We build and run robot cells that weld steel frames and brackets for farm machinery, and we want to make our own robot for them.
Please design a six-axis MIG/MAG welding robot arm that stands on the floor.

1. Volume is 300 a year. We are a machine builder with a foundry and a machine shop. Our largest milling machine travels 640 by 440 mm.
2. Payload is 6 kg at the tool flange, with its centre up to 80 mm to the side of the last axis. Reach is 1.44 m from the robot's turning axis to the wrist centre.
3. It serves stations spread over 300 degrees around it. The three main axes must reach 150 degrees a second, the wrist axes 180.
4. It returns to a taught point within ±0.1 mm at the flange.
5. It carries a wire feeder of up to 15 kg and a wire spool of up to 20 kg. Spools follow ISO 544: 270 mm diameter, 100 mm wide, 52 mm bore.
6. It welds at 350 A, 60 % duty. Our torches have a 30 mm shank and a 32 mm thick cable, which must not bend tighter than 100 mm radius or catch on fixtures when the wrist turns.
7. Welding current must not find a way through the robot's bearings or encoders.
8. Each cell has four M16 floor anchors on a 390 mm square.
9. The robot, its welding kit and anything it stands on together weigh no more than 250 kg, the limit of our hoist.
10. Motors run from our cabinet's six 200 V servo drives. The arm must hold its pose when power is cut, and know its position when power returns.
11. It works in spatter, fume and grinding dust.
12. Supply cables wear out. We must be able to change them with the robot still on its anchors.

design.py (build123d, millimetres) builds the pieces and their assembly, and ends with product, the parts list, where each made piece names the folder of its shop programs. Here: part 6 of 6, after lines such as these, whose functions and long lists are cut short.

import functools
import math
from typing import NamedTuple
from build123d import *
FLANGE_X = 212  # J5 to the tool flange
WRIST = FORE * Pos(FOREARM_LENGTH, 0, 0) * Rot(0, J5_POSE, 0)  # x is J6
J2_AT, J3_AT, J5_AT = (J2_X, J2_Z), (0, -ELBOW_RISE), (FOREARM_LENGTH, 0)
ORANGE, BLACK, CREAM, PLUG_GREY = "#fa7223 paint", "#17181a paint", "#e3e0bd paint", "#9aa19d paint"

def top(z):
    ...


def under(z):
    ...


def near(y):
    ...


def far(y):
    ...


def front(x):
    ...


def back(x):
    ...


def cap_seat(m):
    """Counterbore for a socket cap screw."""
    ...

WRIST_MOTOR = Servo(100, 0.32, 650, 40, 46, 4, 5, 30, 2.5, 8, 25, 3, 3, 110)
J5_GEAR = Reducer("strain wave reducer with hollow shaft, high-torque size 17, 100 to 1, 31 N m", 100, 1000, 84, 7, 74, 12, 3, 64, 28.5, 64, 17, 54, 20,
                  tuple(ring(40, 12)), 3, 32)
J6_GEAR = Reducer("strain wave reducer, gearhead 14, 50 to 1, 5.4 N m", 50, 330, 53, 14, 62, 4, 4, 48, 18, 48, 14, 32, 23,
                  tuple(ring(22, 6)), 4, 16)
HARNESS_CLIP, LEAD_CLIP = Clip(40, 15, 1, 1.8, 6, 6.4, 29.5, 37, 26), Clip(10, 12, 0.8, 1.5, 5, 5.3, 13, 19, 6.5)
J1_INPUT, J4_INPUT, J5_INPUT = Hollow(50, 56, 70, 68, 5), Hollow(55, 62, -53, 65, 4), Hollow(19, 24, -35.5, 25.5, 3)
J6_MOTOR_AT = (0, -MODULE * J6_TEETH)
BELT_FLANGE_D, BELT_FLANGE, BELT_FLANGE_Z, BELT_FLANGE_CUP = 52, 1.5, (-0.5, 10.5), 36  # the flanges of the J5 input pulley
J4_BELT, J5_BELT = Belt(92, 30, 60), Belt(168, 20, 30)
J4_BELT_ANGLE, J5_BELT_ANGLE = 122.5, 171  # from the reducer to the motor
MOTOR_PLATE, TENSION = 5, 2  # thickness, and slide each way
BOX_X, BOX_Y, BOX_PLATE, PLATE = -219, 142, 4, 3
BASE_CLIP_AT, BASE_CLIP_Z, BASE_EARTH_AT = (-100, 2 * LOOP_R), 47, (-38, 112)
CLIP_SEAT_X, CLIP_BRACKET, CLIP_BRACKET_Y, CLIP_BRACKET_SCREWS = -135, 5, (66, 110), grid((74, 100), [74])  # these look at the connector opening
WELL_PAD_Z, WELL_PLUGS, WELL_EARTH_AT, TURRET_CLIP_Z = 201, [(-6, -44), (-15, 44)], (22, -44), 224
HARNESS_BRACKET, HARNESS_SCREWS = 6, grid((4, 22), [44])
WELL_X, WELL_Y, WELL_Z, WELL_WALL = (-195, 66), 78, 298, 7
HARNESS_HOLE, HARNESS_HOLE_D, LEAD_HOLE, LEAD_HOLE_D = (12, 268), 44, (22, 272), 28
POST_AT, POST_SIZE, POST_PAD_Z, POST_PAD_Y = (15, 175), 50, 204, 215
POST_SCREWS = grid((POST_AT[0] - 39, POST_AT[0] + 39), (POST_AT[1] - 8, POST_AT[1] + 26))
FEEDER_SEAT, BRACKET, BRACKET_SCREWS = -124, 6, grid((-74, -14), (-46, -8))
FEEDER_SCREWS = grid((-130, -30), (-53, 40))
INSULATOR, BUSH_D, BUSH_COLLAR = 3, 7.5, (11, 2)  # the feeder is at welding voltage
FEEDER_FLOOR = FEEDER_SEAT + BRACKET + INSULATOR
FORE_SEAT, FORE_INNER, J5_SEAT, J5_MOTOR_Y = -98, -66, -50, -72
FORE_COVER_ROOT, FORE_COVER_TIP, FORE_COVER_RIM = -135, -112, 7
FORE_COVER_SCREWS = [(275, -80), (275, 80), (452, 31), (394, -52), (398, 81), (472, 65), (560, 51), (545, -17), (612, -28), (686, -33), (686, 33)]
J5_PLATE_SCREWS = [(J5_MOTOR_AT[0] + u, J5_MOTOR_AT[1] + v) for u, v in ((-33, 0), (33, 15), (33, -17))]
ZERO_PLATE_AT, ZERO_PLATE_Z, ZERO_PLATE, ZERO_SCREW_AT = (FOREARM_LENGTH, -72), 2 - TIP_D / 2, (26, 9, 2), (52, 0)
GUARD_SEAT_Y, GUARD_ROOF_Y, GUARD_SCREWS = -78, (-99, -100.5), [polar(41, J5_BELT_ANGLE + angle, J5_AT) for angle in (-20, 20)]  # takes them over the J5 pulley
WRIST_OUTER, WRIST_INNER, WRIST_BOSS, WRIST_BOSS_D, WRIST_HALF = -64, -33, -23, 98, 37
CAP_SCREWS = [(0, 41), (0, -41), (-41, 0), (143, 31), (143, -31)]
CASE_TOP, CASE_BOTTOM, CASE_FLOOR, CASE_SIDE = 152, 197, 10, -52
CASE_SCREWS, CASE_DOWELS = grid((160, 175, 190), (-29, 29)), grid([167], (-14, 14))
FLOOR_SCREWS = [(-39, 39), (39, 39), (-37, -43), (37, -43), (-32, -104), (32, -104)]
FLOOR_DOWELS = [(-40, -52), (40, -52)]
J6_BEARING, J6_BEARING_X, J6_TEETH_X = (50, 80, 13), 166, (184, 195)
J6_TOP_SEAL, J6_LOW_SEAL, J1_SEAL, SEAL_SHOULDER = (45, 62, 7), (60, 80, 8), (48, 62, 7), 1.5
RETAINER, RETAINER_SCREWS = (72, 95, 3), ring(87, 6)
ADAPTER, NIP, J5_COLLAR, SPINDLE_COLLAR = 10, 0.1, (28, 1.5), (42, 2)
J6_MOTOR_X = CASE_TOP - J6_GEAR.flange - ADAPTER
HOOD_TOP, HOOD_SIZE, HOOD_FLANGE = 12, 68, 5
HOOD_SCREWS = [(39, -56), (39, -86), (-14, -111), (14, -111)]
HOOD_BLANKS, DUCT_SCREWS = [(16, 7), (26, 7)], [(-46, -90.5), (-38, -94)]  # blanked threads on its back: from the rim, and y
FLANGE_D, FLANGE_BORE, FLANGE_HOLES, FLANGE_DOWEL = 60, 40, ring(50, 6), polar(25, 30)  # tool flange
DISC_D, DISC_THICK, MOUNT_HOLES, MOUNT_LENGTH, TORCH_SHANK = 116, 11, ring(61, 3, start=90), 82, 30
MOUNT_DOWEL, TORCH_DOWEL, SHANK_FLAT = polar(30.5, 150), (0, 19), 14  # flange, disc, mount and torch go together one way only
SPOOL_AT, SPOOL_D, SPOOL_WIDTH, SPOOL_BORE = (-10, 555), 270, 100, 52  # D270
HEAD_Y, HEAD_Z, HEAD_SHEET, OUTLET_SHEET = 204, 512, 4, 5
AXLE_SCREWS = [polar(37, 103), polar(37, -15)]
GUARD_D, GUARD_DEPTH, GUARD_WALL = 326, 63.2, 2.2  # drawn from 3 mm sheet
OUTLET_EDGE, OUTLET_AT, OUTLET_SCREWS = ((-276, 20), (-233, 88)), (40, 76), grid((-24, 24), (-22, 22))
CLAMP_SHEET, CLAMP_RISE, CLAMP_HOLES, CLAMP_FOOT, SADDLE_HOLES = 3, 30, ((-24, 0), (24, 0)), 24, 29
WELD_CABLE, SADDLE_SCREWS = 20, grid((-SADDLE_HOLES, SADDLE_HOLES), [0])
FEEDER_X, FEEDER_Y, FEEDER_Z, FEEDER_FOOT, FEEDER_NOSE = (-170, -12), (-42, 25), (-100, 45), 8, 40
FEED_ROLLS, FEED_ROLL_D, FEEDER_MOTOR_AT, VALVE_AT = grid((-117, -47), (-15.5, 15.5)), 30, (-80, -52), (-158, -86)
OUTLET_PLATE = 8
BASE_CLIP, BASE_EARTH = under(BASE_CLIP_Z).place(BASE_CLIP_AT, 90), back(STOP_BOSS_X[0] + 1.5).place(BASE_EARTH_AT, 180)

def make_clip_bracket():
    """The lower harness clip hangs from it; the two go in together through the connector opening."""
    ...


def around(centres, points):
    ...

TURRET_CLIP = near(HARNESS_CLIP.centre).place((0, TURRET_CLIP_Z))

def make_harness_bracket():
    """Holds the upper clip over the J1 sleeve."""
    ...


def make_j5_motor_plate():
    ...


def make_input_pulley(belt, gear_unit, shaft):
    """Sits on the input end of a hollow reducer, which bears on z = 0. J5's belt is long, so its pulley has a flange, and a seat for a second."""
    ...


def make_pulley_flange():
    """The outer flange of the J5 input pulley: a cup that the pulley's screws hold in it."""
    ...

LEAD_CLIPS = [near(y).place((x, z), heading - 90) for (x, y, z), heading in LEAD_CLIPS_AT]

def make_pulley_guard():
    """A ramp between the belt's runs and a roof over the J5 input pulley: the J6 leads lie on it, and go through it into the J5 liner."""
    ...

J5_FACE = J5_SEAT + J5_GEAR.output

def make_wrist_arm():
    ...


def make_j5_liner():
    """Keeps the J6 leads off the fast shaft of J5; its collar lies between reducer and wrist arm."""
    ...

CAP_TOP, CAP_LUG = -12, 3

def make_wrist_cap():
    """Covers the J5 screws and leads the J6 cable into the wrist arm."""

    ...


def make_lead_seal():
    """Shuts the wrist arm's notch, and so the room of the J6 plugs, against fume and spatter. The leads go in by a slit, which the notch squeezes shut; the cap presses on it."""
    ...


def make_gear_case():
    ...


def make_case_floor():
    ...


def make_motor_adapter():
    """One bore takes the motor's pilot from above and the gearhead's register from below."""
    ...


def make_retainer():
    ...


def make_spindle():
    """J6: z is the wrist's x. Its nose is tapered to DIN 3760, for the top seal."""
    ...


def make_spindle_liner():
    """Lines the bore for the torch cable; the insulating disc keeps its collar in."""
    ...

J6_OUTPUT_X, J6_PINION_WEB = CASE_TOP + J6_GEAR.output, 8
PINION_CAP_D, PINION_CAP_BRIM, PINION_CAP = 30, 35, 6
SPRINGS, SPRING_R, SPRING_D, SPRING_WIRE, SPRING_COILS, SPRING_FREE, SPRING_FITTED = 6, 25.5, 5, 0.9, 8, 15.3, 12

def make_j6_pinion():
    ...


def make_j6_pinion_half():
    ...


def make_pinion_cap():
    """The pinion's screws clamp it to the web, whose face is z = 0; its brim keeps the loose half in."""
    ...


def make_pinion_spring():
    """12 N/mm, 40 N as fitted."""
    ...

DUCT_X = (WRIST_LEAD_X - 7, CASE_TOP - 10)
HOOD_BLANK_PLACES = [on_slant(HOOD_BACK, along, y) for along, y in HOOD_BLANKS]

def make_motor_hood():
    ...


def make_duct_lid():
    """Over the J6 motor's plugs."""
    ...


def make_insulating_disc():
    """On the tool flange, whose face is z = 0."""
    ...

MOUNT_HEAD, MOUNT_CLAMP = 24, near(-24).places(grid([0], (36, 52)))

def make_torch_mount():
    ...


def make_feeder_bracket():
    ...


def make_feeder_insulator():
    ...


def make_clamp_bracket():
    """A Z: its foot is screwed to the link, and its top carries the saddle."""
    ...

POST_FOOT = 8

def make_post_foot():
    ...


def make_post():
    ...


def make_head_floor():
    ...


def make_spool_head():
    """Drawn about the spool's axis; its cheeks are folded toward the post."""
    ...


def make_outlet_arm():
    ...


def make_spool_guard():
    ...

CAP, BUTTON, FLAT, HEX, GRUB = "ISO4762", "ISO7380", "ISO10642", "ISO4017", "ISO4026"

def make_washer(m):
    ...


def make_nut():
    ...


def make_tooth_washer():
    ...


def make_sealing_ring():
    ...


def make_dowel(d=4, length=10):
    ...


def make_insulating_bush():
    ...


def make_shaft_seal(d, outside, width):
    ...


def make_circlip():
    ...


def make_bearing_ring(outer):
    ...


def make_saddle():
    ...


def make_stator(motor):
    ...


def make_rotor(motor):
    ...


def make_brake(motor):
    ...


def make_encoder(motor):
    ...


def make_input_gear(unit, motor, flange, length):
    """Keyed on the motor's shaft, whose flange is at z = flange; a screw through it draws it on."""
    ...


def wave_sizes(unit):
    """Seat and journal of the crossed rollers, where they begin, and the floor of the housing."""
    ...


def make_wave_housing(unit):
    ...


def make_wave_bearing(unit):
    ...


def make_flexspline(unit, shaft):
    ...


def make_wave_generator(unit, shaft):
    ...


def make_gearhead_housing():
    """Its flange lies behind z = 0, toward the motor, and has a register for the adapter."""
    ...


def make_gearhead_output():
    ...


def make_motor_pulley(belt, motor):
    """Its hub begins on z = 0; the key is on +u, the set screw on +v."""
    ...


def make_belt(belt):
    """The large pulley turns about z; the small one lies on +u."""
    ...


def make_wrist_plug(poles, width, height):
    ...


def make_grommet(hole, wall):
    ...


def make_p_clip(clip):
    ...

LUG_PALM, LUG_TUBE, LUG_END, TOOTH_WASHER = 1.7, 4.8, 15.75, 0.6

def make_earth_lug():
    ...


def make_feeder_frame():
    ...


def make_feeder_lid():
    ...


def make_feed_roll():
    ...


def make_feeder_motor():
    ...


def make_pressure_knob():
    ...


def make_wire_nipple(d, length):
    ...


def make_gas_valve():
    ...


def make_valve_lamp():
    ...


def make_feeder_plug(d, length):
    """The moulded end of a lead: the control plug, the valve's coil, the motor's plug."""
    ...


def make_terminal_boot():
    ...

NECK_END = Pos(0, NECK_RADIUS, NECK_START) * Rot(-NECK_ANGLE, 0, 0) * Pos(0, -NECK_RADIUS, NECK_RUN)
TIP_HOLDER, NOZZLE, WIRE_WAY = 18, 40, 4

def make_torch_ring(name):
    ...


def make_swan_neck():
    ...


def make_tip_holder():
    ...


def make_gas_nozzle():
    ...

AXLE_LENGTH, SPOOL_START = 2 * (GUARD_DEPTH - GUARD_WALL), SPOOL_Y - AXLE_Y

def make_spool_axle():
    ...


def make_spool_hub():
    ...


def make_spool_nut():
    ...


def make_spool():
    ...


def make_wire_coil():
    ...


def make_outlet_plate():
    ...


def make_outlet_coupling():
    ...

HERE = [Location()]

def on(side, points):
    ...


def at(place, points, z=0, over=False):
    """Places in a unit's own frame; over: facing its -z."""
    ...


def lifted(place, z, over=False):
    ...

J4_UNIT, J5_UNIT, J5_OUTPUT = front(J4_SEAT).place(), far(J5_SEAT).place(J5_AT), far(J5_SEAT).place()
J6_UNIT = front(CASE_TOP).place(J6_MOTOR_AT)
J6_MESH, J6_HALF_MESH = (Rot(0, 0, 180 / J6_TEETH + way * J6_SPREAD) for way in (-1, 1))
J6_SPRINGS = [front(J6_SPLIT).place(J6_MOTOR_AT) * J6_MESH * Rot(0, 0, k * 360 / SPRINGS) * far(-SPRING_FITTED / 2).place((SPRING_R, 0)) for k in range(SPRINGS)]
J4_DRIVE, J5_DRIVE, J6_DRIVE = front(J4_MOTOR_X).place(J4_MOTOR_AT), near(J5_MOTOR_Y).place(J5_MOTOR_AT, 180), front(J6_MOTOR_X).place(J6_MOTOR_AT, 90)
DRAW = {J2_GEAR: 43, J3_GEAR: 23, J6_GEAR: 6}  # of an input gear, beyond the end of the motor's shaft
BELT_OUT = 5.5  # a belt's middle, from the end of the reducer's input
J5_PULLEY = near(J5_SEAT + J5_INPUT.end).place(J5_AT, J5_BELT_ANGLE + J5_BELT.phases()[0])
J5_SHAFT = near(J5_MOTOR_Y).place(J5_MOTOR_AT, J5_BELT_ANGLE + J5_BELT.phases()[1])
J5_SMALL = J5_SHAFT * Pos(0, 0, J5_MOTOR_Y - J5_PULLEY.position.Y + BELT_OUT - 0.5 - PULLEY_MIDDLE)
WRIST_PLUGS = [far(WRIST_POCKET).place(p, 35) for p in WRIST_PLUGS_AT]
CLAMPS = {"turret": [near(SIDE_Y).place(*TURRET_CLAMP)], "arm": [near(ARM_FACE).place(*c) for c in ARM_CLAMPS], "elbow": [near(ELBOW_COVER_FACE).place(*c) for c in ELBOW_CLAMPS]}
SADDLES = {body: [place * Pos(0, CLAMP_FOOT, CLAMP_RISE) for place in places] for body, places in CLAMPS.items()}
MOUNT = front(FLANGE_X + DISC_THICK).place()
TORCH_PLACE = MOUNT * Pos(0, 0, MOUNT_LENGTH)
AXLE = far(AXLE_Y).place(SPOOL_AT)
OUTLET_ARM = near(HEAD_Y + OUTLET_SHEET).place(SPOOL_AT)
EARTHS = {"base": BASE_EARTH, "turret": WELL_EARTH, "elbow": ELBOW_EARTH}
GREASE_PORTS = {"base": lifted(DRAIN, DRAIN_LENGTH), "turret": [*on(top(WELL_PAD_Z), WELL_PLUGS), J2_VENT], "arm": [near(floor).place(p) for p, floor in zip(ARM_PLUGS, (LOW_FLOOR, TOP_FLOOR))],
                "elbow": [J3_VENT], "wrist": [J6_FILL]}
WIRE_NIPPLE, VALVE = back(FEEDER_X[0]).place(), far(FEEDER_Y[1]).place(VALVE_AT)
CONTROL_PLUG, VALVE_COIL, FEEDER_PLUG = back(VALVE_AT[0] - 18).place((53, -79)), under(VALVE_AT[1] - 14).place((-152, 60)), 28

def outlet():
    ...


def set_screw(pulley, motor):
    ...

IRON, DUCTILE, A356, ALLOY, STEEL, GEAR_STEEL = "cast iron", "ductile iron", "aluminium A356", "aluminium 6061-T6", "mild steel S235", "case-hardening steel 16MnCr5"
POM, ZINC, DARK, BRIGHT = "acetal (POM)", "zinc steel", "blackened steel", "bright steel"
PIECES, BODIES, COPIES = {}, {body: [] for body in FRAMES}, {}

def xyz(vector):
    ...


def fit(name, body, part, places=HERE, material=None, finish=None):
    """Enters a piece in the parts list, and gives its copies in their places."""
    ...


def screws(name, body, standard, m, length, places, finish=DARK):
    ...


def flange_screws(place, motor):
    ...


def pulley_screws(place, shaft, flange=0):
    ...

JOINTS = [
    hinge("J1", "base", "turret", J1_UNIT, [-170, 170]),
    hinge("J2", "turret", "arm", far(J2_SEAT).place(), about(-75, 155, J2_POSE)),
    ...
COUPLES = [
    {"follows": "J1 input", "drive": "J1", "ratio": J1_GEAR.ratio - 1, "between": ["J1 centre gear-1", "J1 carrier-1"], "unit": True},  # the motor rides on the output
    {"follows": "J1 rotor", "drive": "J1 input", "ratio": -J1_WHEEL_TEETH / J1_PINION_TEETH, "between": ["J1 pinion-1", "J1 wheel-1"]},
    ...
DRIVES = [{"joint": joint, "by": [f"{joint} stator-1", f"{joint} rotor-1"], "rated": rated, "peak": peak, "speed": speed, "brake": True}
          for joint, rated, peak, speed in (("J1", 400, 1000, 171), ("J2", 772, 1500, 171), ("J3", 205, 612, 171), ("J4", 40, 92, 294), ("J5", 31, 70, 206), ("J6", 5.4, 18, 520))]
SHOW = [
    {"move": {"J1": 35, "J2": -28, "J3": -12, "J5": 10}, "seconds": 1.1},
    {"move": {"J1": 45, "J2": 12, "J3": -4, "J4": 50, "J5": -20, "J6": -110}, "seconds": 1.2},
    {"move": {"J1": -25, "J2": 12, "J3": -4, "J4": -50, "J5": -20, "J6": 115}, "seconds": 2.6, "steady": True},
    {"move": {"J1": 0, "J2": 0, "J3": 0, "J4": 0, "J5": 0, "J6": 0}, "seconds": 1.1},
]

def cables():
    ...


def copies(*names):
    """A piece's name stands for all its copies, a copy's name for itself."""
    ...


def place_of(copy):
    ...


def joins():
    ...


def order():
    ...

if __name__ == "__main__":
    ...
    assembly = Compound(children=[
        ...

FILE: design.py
        *screws("Forearm cover screw", "forearm", CAP, 4, 16, on(near(FORE_SEAT - FORE_COVER_RIM), FORE_COVER_SCREWS), ORANGE),  # Forearm cover screw
        *fit("J5 reducer housing", "forearm", make_wave_housing(J5_GEAR), [J5_UNIT]),  # J5 reducer housing
        *fit("J5 output bearing", "forearm", make_wave_bearing(J5_GEAR), lifted(J5_UNIT, wave_sizes(J5_GEAR)[2])),  # J5 output bearing
        *screws("J5 case screw", "forearm", CAP, 3, 14, at(J5_UNIT, J5_GEAR.holes(), J5_GEAR.flange)),  # J5 case screw
        *fit("J5 wave generator", "J5 input", make_wave_generator(J5_GEAR, J5_INPUT), [J5_PULLEY * Rot(180, 0, 0) * Pos(0, 0, -J5_INPUT.end)]),  # J5 wave generator
        *fit("J5 input pulley", "J5 input", make_input_pulley(J5_BELT, J5_GEAR, J5_INPUT), [J5_PULLEY], ALLOY, "aluminium"),  # J5 input pulley
        *fit("J5 pulley flange", "J5 input", make_pulley_flange(), [J5_PULLEY], ALLOY, "aluminium"),  # J5 pulley flange
        *screws("J5 pulley screw", "J5 input", CAP, 3, 12, pulley_screws(J5_PULLEY, J5_INPUT, BELT_FLANGE)),  # J5 pulley screw
        *fit("J5 motor plate", "forearm", make_j5_motor_plate(), [near(J5_MOTOR_Y).place()], STEEL, ZINC),  # J5 motor plate
        *screws("J5 plate screw", "forearm", CAP, 4, 12, on(near(J5_MOTOR_Y - MOTOR_PLATE), J5_PLATE_SCREWS)),  # J5 plate screw
        *fit("J5 stator", "forearm", make_stator(WRIST_MOTOR), [J5_DRIVE]),  # J5 stator
        *fit("J5 brake", "forearm", make_brake(WRIST_MOTOR), [J5_DRIVE]),  # J5 brake
        *fit("J5 encoder", "forearm", make_encoder(WRIST_MOTOR), [J5_DRIVE]),  # J5 encoder
        *screws("J5 motor screw", "forearm", CAP, 4, 10, flange_screws(J5_DRIVE, WRIST_MOTOR)),  # J5 motor screw
        *fit("J5 rotor", "J5 rotor", make_rotor(WRIST_MOTOR), [J5_SHAFT]),  # J5 rotor
        *fit("J5 motor pulley", "J5 rotor", make_motor_pulley(J5_BELT, WRIST_MOTOR), [J5_SMALL]),  # J5 motor pulley
        *screws("J5 pulley set screw", "J5 rotor", GRUB, 4, 5, set_screw(J5_SMALL, WRIST_MOTOR)),  # J5 pulley set screw
        *fit("J5 belt", "forearm", make_belt(J5_BELT), [near(J5_PULLEY.position.Y - BELT_OUT + 0.5).place(J5_AT, J5_BELT_ANGLE)]),  # J5 belt
        *fit("Pulley guard", "forearm", make_pulley_guard(), HERE, "PA12", "black plastic"),  # Pulley guard
        *screws("Pulley guard screw", "forearm", BUTTON, 4, 10, on(near(GUARD_SEAT_Y - 3), GUARD_SCREWS), ZINC),  # Pulley guard screw
        # wrist and J6
        *fit("Wrist arm", "wrist", make_wrist_arm(), HERE, A356, ORANGE),  # Wrist arm
        *fit("J5 flexspline", "wrist", make_flexspline(J5_GEAR, J5_INPUT), [J5_OUTPUT]),  # J5 flexspline
        *screws("J5 output screw", "wrist", CAP, 3, 8, on(far(WRIST_BOSS - cap_seat(3)[1]), J5_GEAR.outputs())),  # J5 output screw
        *fit("J5 liner", "wrist", make_j5_liner(), [far(J5_FACE).place()], POM, "white plastic"),  # J5 liner
        *fit("Wrist plug", "wrist", make_wrist_plug("6 poles at 4.2 mm, 250 V 5 A", 10, 12), WRIST_PLUGS[:1]),  # Wrist plug
        *fit("Wrist encoder plug", "wrist", make_wrist_plug("9 poles at 2 mm, screened, 50 V 1 A", 7, 11), WRIST_PLUGS[1:]),  # Wrist encoder plug
        *screws("Zero mark screw", "wrist", BUTTON, 5, 6, on(near(WRIST_OUTER + 3), [ZERO_SCREW_AT]), ZINC),  # Zero mark screw
        *fit("Lead seal", "wrist", make_lead_seal(), [top(1 - WRIST_HALF).place()], "foam", "black rubber"),  # Lead seal
        *fit("Wrist cap", "wrist", make_wrist_cap(), HERE, "PA12", ORANGE),  # Wrist cap
        *screws("Cap screw", "wrist", CAP, 3, 8, on(far(WRIST_BOSS + CAP_LUG), CAP_SCREWS[:3]) + on(far(WRIST_INNER + CAP_LUG), CAP_SCREWS[3:])),  # Cap screw
        *fit("Gear case", "wrist", make_gear_case(), HERE, ALLOY, ORANGE),  # Gear case
        *screws("Gear case screw", "wrist", CAP, 5, 14, on(near(WRIST_OUTER + cap_seat(5)[1]), CASE_SCREWS)),  # Gear case screw
        *fit("Case dowel", "wrist", make_dowel(), on(near(CASE_SIDE + 4.5), CASE_DOWELS)),  # Case dowel
        *fit("Case floor", "wrist", make_case_floor(), HERE, ALLOY, ORANGE),  # Case floor
        *screws("Floor screw", "wrist", CAP, 4, 14, on(front(CASE_BOTTOM + CASE_FLOOR - cap_seat(4)[1]), FLOOR_SCREWS)),  # Floor screw

        *fit("Floor dowel", "wrist", make_dowel(), on(front(CASE_BOTTOM - 6), FLOOR_DOWELS)),  # Floor dowel
        *fit("J6 top seal", "wrist", make_shaft_seal(*J6_TOP_SEAL), [front(CASE_TOP + SEAL_SHOULDER).place()]),  # J6 top seal
        *fit("J6 flange seal", "wrist", make_shaft_seal(*J6_LOW_SEAL), [back(CASE_BOTTOM + J6_LOW_SEAL[2] + 0.3).place()]),  # J6 flange seal
        *fit("J6 bearing outer ring", "wrist", make_bearing_ring(True), [front(J6_BEARING_X).place()]),  # J6 bearing outer ring
        *fit("Retainer", "wrist", make_retainer(), [front(J6_BEARING_X + J6_BEARING[2]).place()], STEEL, DARK),  # Retainer
        *screws("Retainer screw", "wrist", FLAT, 3, 8, on(front(J6_BEARING_X + J6_BEARING[2] + RETAINER[2]), RETAINER_SCREWS)),  # Retainer screw
        *fit("J6 gearhead housing", "wrist", make_gearhead_housing(), [J6_UNIT]),  # J6 gearhead housing
        *fit("Motor adapter", "wrist", make_motor_adapter(), lifted(J6_UNIT, -J6_GEAR.flange, over=True), ALLOY, "aluminium"),  # Motor adapter
        *screws("J6 gearhead screw", "wrist", CAP, 4, 30, on(back(J6_MOTOR_X + 4.5), J6_GEAR.holes(J6_MOTOR_AT))),  # J6 gearhead screw
        *fit("J6 stator", "wrist", make_stator(WRIST_MOTOR), [J6_DRIVE]),  # J6 stator
        *fit("J6 brake", "wrist", make_brake(WRIST_MOTOR), [J6_DRIVE]),  # J6 brake
        *fit("J6 encoder", "wrist", make_encoder(WRIST_MOTOR), [J6_DRIVE]),  # J6 encoder
        *screws("J6 motor screw", "wrist", CAP, 4, 14, flange_screws(J6_DRIVE, WRIST_MOTOR)),  # J6 motor screw
        *fit("Motor hood", "wrist", make_motor_hood(), HERE, A356, ORANGE),  # Motor hood
        *screws("Hood screw", "wrist", CAP, 3, 10, on(back(CASE_TOP - HOOD_FLANGE), HOOD_SCREWS), ORANGE),  # Hood screw
        *screws("Hood blanking screw", "wrist", BUTTON, 3, 5, HOOD_BLANK_PLACES, ORANGE),  # Hood blanking screw
        *fit("Duct lid", "wrist", make_duct_lid(), [front(DUCT_X[0] - PLATE).place()], "aluminium 5052-H32", ORANGE),  # Duct lid
        *screws("Duct lid screw", "wrist", BUTTON, 3, 8, on(back(DUCT_X[0] - PLATE), DUCT_SCREWS), ORANGE),  # Duct lid screw
        *fit("J6 rotor", "J6 rotor", make_rotor(WRIST_MOTOR), [J6_DRIVE]),  # J6 rotor
        *fit("J6 input gear", "J6 rotor", make_input_gear(J6_GEAR, WRIST_MOTOR, J6_MOTOR_X - CASE_TOP, DRAW[J6_GEAR]), [J6_UNIT * Rot(0, 0, 90)]),  # J6 input gear
        *screws("J6 draw screw", "J6 rotor", CAP, 3, 12, lifted(J6_DRIVE, WRIST_MOTOR.shaft_length + DRAW[J6_GEAR])),  # J6 draw screw
        *fit("J6 gearhead output", "J6 pinion", make_gearhead_output(), [J6_UNIT * J6_MESH]),  # J6 gearhead output
        *fit("J6 pinion", "J6 pinion", make_j6_pinion(), [front(0).place(J6_MOTOR_AT) * J6_MESH], GEAR_STEEL, BRIGHT),  # J6 pinion
        *fit("J6 pinion half", "J6 pinion", make_j6_pinion_half(), [front(0).place(J6_MOTOR_AT) * J6_HALF_MESH], GEAR_STEEL, BRIGHT),  # J6 pinion half
        *fit("J6 pinion spring", "J6 pinion", make_pinion_spring(), J6_SPRINGS, "spring steel", "blackened spring steel"),  # J6 pinion spring
        *fit("J6 pinion cap", "J6 pinion", make_pinion_cap(), lifted(J6_UNIT * J6_MESH, J6_GEAR.output + J6_PINION_WEB), "steel C45", BRIGHT),  # J6 pinion cap
        *screws("J6 pinion screw", "J6 pinion", CAP, 4, 20, at(J6_UNIT * J6_MESH, J6_GEAR.outputs(), J6_GEAR.output + J6_PINION_WEB + PINION_CAP)),  # J6 pinion screw
        *fit("Spindle", "flange", make_spindle(), [front(0).place()], GEAR_STEEL, BRIGHT),  # Spindle
        *fit("J6 bearing inner ring", "flange", make_bearing_ring(False), [front(J6_BEARING_X).place()]),  # J6 bearing inner ring
        *fit("J6 circlip", "flange", make_circlip(), [front(J6_BEARING_X - 2).place()]),  # J6 circlip
        *fit("Spindle liner", "flange", make_spindle_liner(), [front(FLANGE_X - SPINDLE_COLLAR[1]).place()], POM, "black plastic"),  # Spindle liner
        *fit("Tool dowel", "flange", make_dowel(), [front(FLANGE_X - 5.5).place(FLANGE_DOWEL)]),  # Tool dowel
        # grease plugs, and the harness's clips, grommets and earth points
        *[copy for body, places in GREASE_PORTS.items() for copy in fit("Grease plug ring", body, make_sealing_ring(), places)],  # Grease plug ring
        *[copy for body, places in GREASE_PORTS.items() for place in places for copy in screws("Grease plug", body, CAP, 6, 10, lifted(place, 1), ORANGE)],  # Grease plug
        *fit("Harness bracket", "turret", make_harness_bracket(), [Pos(0, 0, WELL_PAD_Z)], STEEL, ZINC),  # Harness bracket
        *screws("Harness bracket screw", "turret", CAP, 5, 14, on(top(WELL_PAD_Z + HARNESS_BRACKET), HARNESS_SCREWS)),  # Harness bracket screw
        *fit("Clip bracket", "base", make_clip_bracket(), [Pos(0, 0, BASE_CLIP_Z)], STEEL, ZINC),  # Clip bracket
        *screws("Clip bracket screw", "base", CAP, 5, 14, on(back(CLIP_SEAT_X - CLIP_BRACKET), CLIP_BRACKET_SCREWS)),  # Clip bracket screw
        *fit("Harness clip", "base", make_p_clip(HARNESS_CLIP), [BASE_CLIP]),  # Harness clip
        *fit("Harness clip", "turret", make_p_clip(HARNESS_CLIP), [TURRET_CLIP]),  # Harness clip
        *screws("Base clip screw", "base", BUTTON, 6, 8, HARNESS_CLIP.screws([BASE_CLIP], 2 * HARNESS_CLIP.band), ZINC),  # Base clip screw
        *screws("Turret clip screw", "turret", BUTTON, 6, 8, HARNESS_CLIP.screws([TURRET_CLIP], 2 * HARNESS_CLIP.band), ZINC),  # Turret clip screw
        *fit("Lead clip", "forearm", make_p_clip(LEAD_CLIP), LEAD_CLIPS),  # Lead clip
        *screws("Lead clip screw", "forearm", BUTTON, 5, 8, LEAD_CLIP.screws(LEAD_CLIPS, 2 * LEAD_CLIP.band), ZINC),  # Lead clip screw
        *fit("Harness grommet", "turret", make_grommet(HARNESS_HOLE_D, WELL_WALL), [near(-WELL_Y).place(HARNESS_HOLE)]),  # Harness grommet
        *fit("Lead grommet", "turret", make_grommet(LEAD_HOLE_D, WELL_WALL), [far(WELL_Y).place(LEAD_HOLE)]),  # Lead grommet
        *[copy for body, place in EARTHS.items() for copy in fit("Earth washer", body, make_tooth_washer(), [place])],  # Earth washer
        *[copy for body, place in EARTHS.items() for copy in fit("Earth lug", body, make_earth_lug(), lifted(place, TOOTH_WASHER))],  # Earth lug
        *[copy for body, place in EARTHS.items() for copy in screws("Earth screw", body, CAP, 5, 10, lifted(place, TOOTH_WASHER + LUG_PALM), ZINC)],  # Earth screw
        # torch
        *fit("Insulating disc", "flange", make_insulating_disc(), [front(FLANGE_X).place()], "phenolic laminate", "black plastic"),  # Insulating disc
        *screws("Tool flange screw", "flange", CAP, 4, 12, on(front(FLANGE_X + DISC_THICK - 6), FLANGE_HOLES)),  # Tool flange screw
        *fit("Torch mount", "flange", make_torch_mount(), [MOUNT], ALLOY, "aluminium"),  # Torch mount
        *screws("Torch mount screw", "flange", CAP, 4, 25, at(MOUNT, MOUNT_HOLES, MOUNT_HEAD - 7)),  # Torch mount screw
        *fit("Torch dowel", "flange", make_dowel(), at(MOUNT, [MOUNT_DOWEL], 6, over=True) + at(MOUNT, [TORCH_DOWEL], MOUNT_LENGTH - 6)),  # Torch dowel
        *screws("Torch set screw", "flange", GRUB, 6, 10, [MOUNT * place for place in MOUNT_CLAMP]),  # Torch set screw
        *fit("Torch connector", "flange", make_torch_ring("connector"), [TORCH_PLACE]),  # Torch connector
        *fit("Shock sensor", "flange", make_torch_ring("sensor"), [TORCH_PLACE]),  # Shock sensor
        *fit("Sensor bellows", "flange", make_torch_ring("bellows"), [TORCH_PLACE]),  # Sensor bellows
        *fit("Neck nut", "flange", make_torch_ring("nut"), [TORCH_PLACE]),  # Neck nut
        *fit("Swan neck", "flange", make_swan_neck(), [TORCH_PLACE]),  # Swan neck
        *fit("Tip holder", "flange", make_tip_holder(), [TORCH_PLACE * NECK_END]),  # Tip holder
        *fit("Gas nozzle", "flange", make_gas_nozzle(), lifted(TORCH_PLACE * NECK_END, TIP_HOLDER)),  # Gas nozzle
        # feeder and cable clamps
        *fit("Feeder bracket", "elbow", make_feeder_bracket(), [Pos(0, 0, FEEDER_SEAT)], "aluminium 5052-H32", BLACK),  # Feeder bracket
        *screws("Bracket screw", "elbow", FLAT, 6, 16, on(top(FEEDER_SEAT + BRACKET), BRACKET_SCREWS)),  # Bracket screw
        *fit("Feeder frame", "elbow", make_feeder_frame()),  # Feeder frame
        *fit("Feeder lid", "elbow", make_feeder_lid()),  # Feeder lid
        *fit("Feed roll", "elbow", make_feed_roll(), on(near(9), FEED_ROLLS)),  # Feed roll
        *fit("Feeder motor", "elbow", make_feeder_motor(), [far(FEEDER_Y[1]).place(FEEDER_MOTOR_AT)]),  # Feeder motor
        *fit("Pressure knob", "elbow", make_pressure_knob(), [top(FEEDER_Z[1]).place((-146, -10)) ]),  # Pressure knob
        *fit("Wire inlet", "elbow", make_wire_nipple(19, 24), [WIRE_NIPPLE]),  # Wire inlet
        *fit("Torch socket", "elbow", make_wire_nipple(36, FEEDER_NOSE - FEEDER_X[1]), [front(FEEDER_X[1]).place()]),  # Torch socket
        *fit("Gas valve", "elbow", make_gas_valve(), [VALVE]),  # Gas valve
        *fit("Valve lamp", "elbow", make_valve_lamp(), [top(VALVE_AT[1] + 16).place((VALVE_AT[0] + 4, 45))]),  # Valve lamp
        *fit("Terminal boot", "elbow", make_terminal_boot(), [top(FEEDER_MOTOR_AT[1] - 34).place((FEEDER_MOTOR_AT[0] + 4, 88))]),  # Terminal boot
        *fit("Feeder plug", "elbow", make_feeder_plug(15, FEEDER_PLUG), [CONTROL_PLUG, VALVE_COIL]),  # Feeder plug
        *fit("Motor plug", "elbow", make_feeder_plug(12, 18), [under(FEEDER_MOTOR_AT[1] - 80).place((FEEDER_MOTOR_AT[0] - 6, 92))]),  # Motor plug
        *fit("Feeder insulator", "elbow", make_feeder_insulator(), [Pos(0, 0, FEEDER_SEAT + BRACKET)], POM, "black plastic"),  # Feeder insulator
        *fit("Insulating bush", "elbow", make_insulating_bush(), on(top(FEEDER_FLOOR + FEEDER_FOOT), FEEDER_SCREWS)),  # Insulating bush
        *screws("Feeder screw", "elbow", CAP, 5, 20, on(top(FEEDER_FLOOR + FEEDER_FOOT + BUSH_COLLAR[1]), FEEDER_SCREWS), ZINC),  # Feeder screw
        *fit("Clamp bracket", "turret", make_clamp_bracket(), CLAMPS["turret"], STEEL, BLACK),  # Clamp bracket
        *fit("Clamp bracket", "arm", make_clamp_bracket(), CLAMPS["arm"], STEEL, BLACK),  # Clamp bracket
        *fit("Clamp bracket", "elbow", make_clamp_bracket(), CLAMPS["elbow"], STEEL, BLACK),  # Clamp bracket
        *[copy for body, places in CLAMPS.items() for place in places for copy in screws("Clamp screw", body, BUTTON, 5, 10, at(place, CLAMP_HOLES, CLAMP_SHEET))],  # Clamp screw
        *[copy for body, places in SADDLES.items() for copy in fit("Saddle", body, make_saddle(), places)],  # Saddle
        *[copy for body, places in SADDLES.items() for place in places for copy in screws("Saddle screw", body, CAP, 5, 12, at(place, SADDLE_SCREWS, 2))],  # Saddle screw
        *[copy for body, places in SADDLES.items() for place in places for copy in fit("Saddle nut", body, make_nut(), at(place, SADDLE_SCREWS, -CLAMP_SHEET, over=True))],  # Saddle nut
        # spool stand
        *fit("Post foot", "turret", make_post_foot(), [Pos(0, 0, POST_PAD_Z)], STEEL, CREAM),  # Post foot
        *screws("Post screw", "turret", CAP, 8, 20, on(top(POST_PAD_Z + POST_FOOT), POST_SCREWS), ZINC),  # Post screw
        *fit("Post", "turret", make_post(), [top(POST_PAD_Z + POST_FOOT).place(POST_AT)], STEEL, CREAM),  # Post
        *fit("Head floor", "turret", make_head_floor(), [Pos(0, 0, HEAD_Z - HEAD_SHEET)], STEEL, CREAM),  # Head floor
        *fit("Spool head", "turret", make_spool_head(), [near(HEAD_Y).place(SPOOL_AT)], STEEL, CREAM),  # Spool head
        *fit("Outlet arm", "turret", make_outlet_arm(), [OUTLET_ARM], STEEL, CREAM),  # Outlet arm
        *fit("Spool guard", "turret", make_spool_guard(), lifted(AXLE, -GUARD_WALL) + [AXLE * Pos(0, 0, AXLE_LENGTH + GUARD_WALL) * Rot(180, 0, -40)], "PETG", "clear"),  # Spool guard
        *fit("Spool axle", "turret", make_spool_axle(), [AXLE]),  # Spool axle
        *fit("Axle washer", "turret", make_washer(10), [near(HEAD_Y - HEAD_SHEET).place(SPOOL_AT)] + lifted(AXLE, AXLE_LENGTH + GUARD_WALL)),  # Axle washer
        *screws("Axle bolt", "turret", HEX, 10, 25, [near(HEAD_Y - HEAD_SHEET - 2).place(SPOOL_AT)] + lifted(AXLE, AXLE_LENGTH + GUARD_WALL + 2), ZINC),  # Axle bolt
        *fit("Axle flange washer", "turret", make_washer(6), on(near(HEAD_Y - HEAD_SHEET), around([SPOOL_AT], AXLE_SCREWS))),  # Axle flange washer
        *screws("Axle flange bolt", "turret", HEX, 6, 20, on(near(HEAD_Y - HEAD_SHEET - 1.6), around([SPOOL_AT], AXLE_SCREWS)), ZINC),  # Axle flange bolt
        *fit("Spool hub", "spool", make_spool_hub(), [AXLE]),  # Spool hub
        *fit("Spool", "spool", make_spool(), lifted(AXLE, SPOOL_START)),  # Spool
        *fit("Wire coil", "spool", make_wire_coil(), lifted(AXLE, SPOOL_START)),  # Wire coil
        *fit("Spool nut", "spool", make_spool_nut(), lifted(AXLE, SPOOL_START + SPOOL_WIDTH)),  # Spool nut
        *fit("Outlet plate", "turret", make_outlet_plate(), [outlet()]),  # Outlet plate
        *fit("Outlet coupling", "turret", make_outlet_coupling(), lifted(outlet(), OUTLET_PLATE + 8)),  # Outlet coupling
        *screws("Outlet screw", "turret", BUTTON, 5, 20, at(outlet(), OUTLET_SCREWS, OUTLET_PLATE), ZINC),  # Outlet screw
        *fit("Outlet nut", "turret", make_nut(), at(outlet(), OUTLET_SCREWS, -OUTLET_SHEET, over=True)),  # Outlet nut
    ])

    # Electrics. The cabinet is left out; it holds six servo drives, the 24 V supply and the two-channel stop, which cuts the drives' contactor and drops the brakes.
    #   Motor rails, 200 V three-phase from the drives: J1 9 A (27 A peak), J2 12 A (24 A peak, limited by its drive), J3 4.5 A (14 A), J4 1.6 A (5 A), J5 and J6 1.1 A (3.3 A). They enter by the right
    #     16B plug, whose modules have 6 poles of 40 A (J1, J2), 20 of 16 A (J3 to J6 and their brakes) and 8 of 10 A (the brakes of J1 and J2). J1 and J2 have leads of
    #     4 x 2.5 mm2. The power trunk has 24 cores: 4 x 1.5 mm2 for J3, 12 x 0.5 for J4 to J6, 8 x 0.25 for their brakes. Twelve end in the outer round plug on the elbow
    #     (J3 on its 20 A poles, and J4), twelve in the inner one (J5 and J6); from there each motor has its own power lead.
    #   Brake rail, 24 V 3.2 A from the cabinet, one relay output for each axis: a pair in each motor's power lead.
    #   Encoder rail, 5 V 0.9 A from the drives, and their RS-485 pairs: by the left 16B plug (40 poles of 10 A), the J1 and J2 encoder leads, and the signal trunk (6 pairs:
    #     supply, back-up and four for data) to the elbow's signal plug; from there each of J3 to J6 has its own encoder lead. Both leads of J6 have a plug in the wrist arm.
    #   No plug enters another circuit's socket: the two 16B have different inserts, the three round ones are keyed at 0, 120 and 240 degrees, the wrist's two differ in size and poles,
    #     and the battery board's two in series: JST XH for the encoders, JST PH for the spare cell.
    #   Back-up rail, 3.6 V 0.3 mA from the battery board in the base: its lead joins the left plug, and keeps the six encoders' turn counts.
    #   Earth, 4 mm2 from the power plug's frame: an unbroken lead and a screw of its own for base, turret and elbow. The motors' earth cores bond forearm and wrist, the
    #     plugs' housings the connector plate. Torch, feeder and wire are insulated from the robot: by the disc, by a plate and four bushes, and by spool and outlet plate.
    #   Welding package, from the welding source by the round inlet: 350 A at 60 % duty in 70 mm2 with 105 C insulation, gas, and 12 cores: 24 V 4 A for the feeder's motor
    #     and valve, the feeder's encoder, and the torch's shock sensor, whose contact opens the stop circuit. The torch cable carries current, gas, wire and the sensor's pair.
    #     The three lines through J1 end in the back of an insulated socket on the turret's junction box; the outer package plugs into it, and is changed there.
    product = {
        "name": "Six-axis arc welding robot",
        "yearly": 300,
        "pieces": PIECES,
        "bodies": BODIES,
        "joins": joins(),
        "joints": JOINTS,
        "couples": COUPLES,
        "springs": [{"copy": copy, **{end: ["J6 pinion", xyz((place_of(copy) * Pos(0, 0, z)).position)] for end, z in (("from", 0), ("to", SPRING_FITTED))}} for copy in copies("J6 pinion spring")],
        "drives": DRIVES,
        "tools": [{"on": "Spindle-1", "at": xyz((WRIST * Pos(FLANGE_X, 0, 0)).position), "payload_kg": 6}],
        "cables": cables(),
        "order": order(),
        "show": SHOW,
        "carries": [{"on": ["Feeder bracket-1"], "newtons": 150}, {"on": ["Spool hub-1"], "newtons": 200}],
        "stands": False,
        "mounted": copies("Sole plate"),
        "spec": {"grams": 214000, "volts": 200, "mates": [["Spindle-1", "PCD 50"]]},  # 173 kg for the robot, an estimated 20 kg of welding kit, 21 kg of sole plate
    }
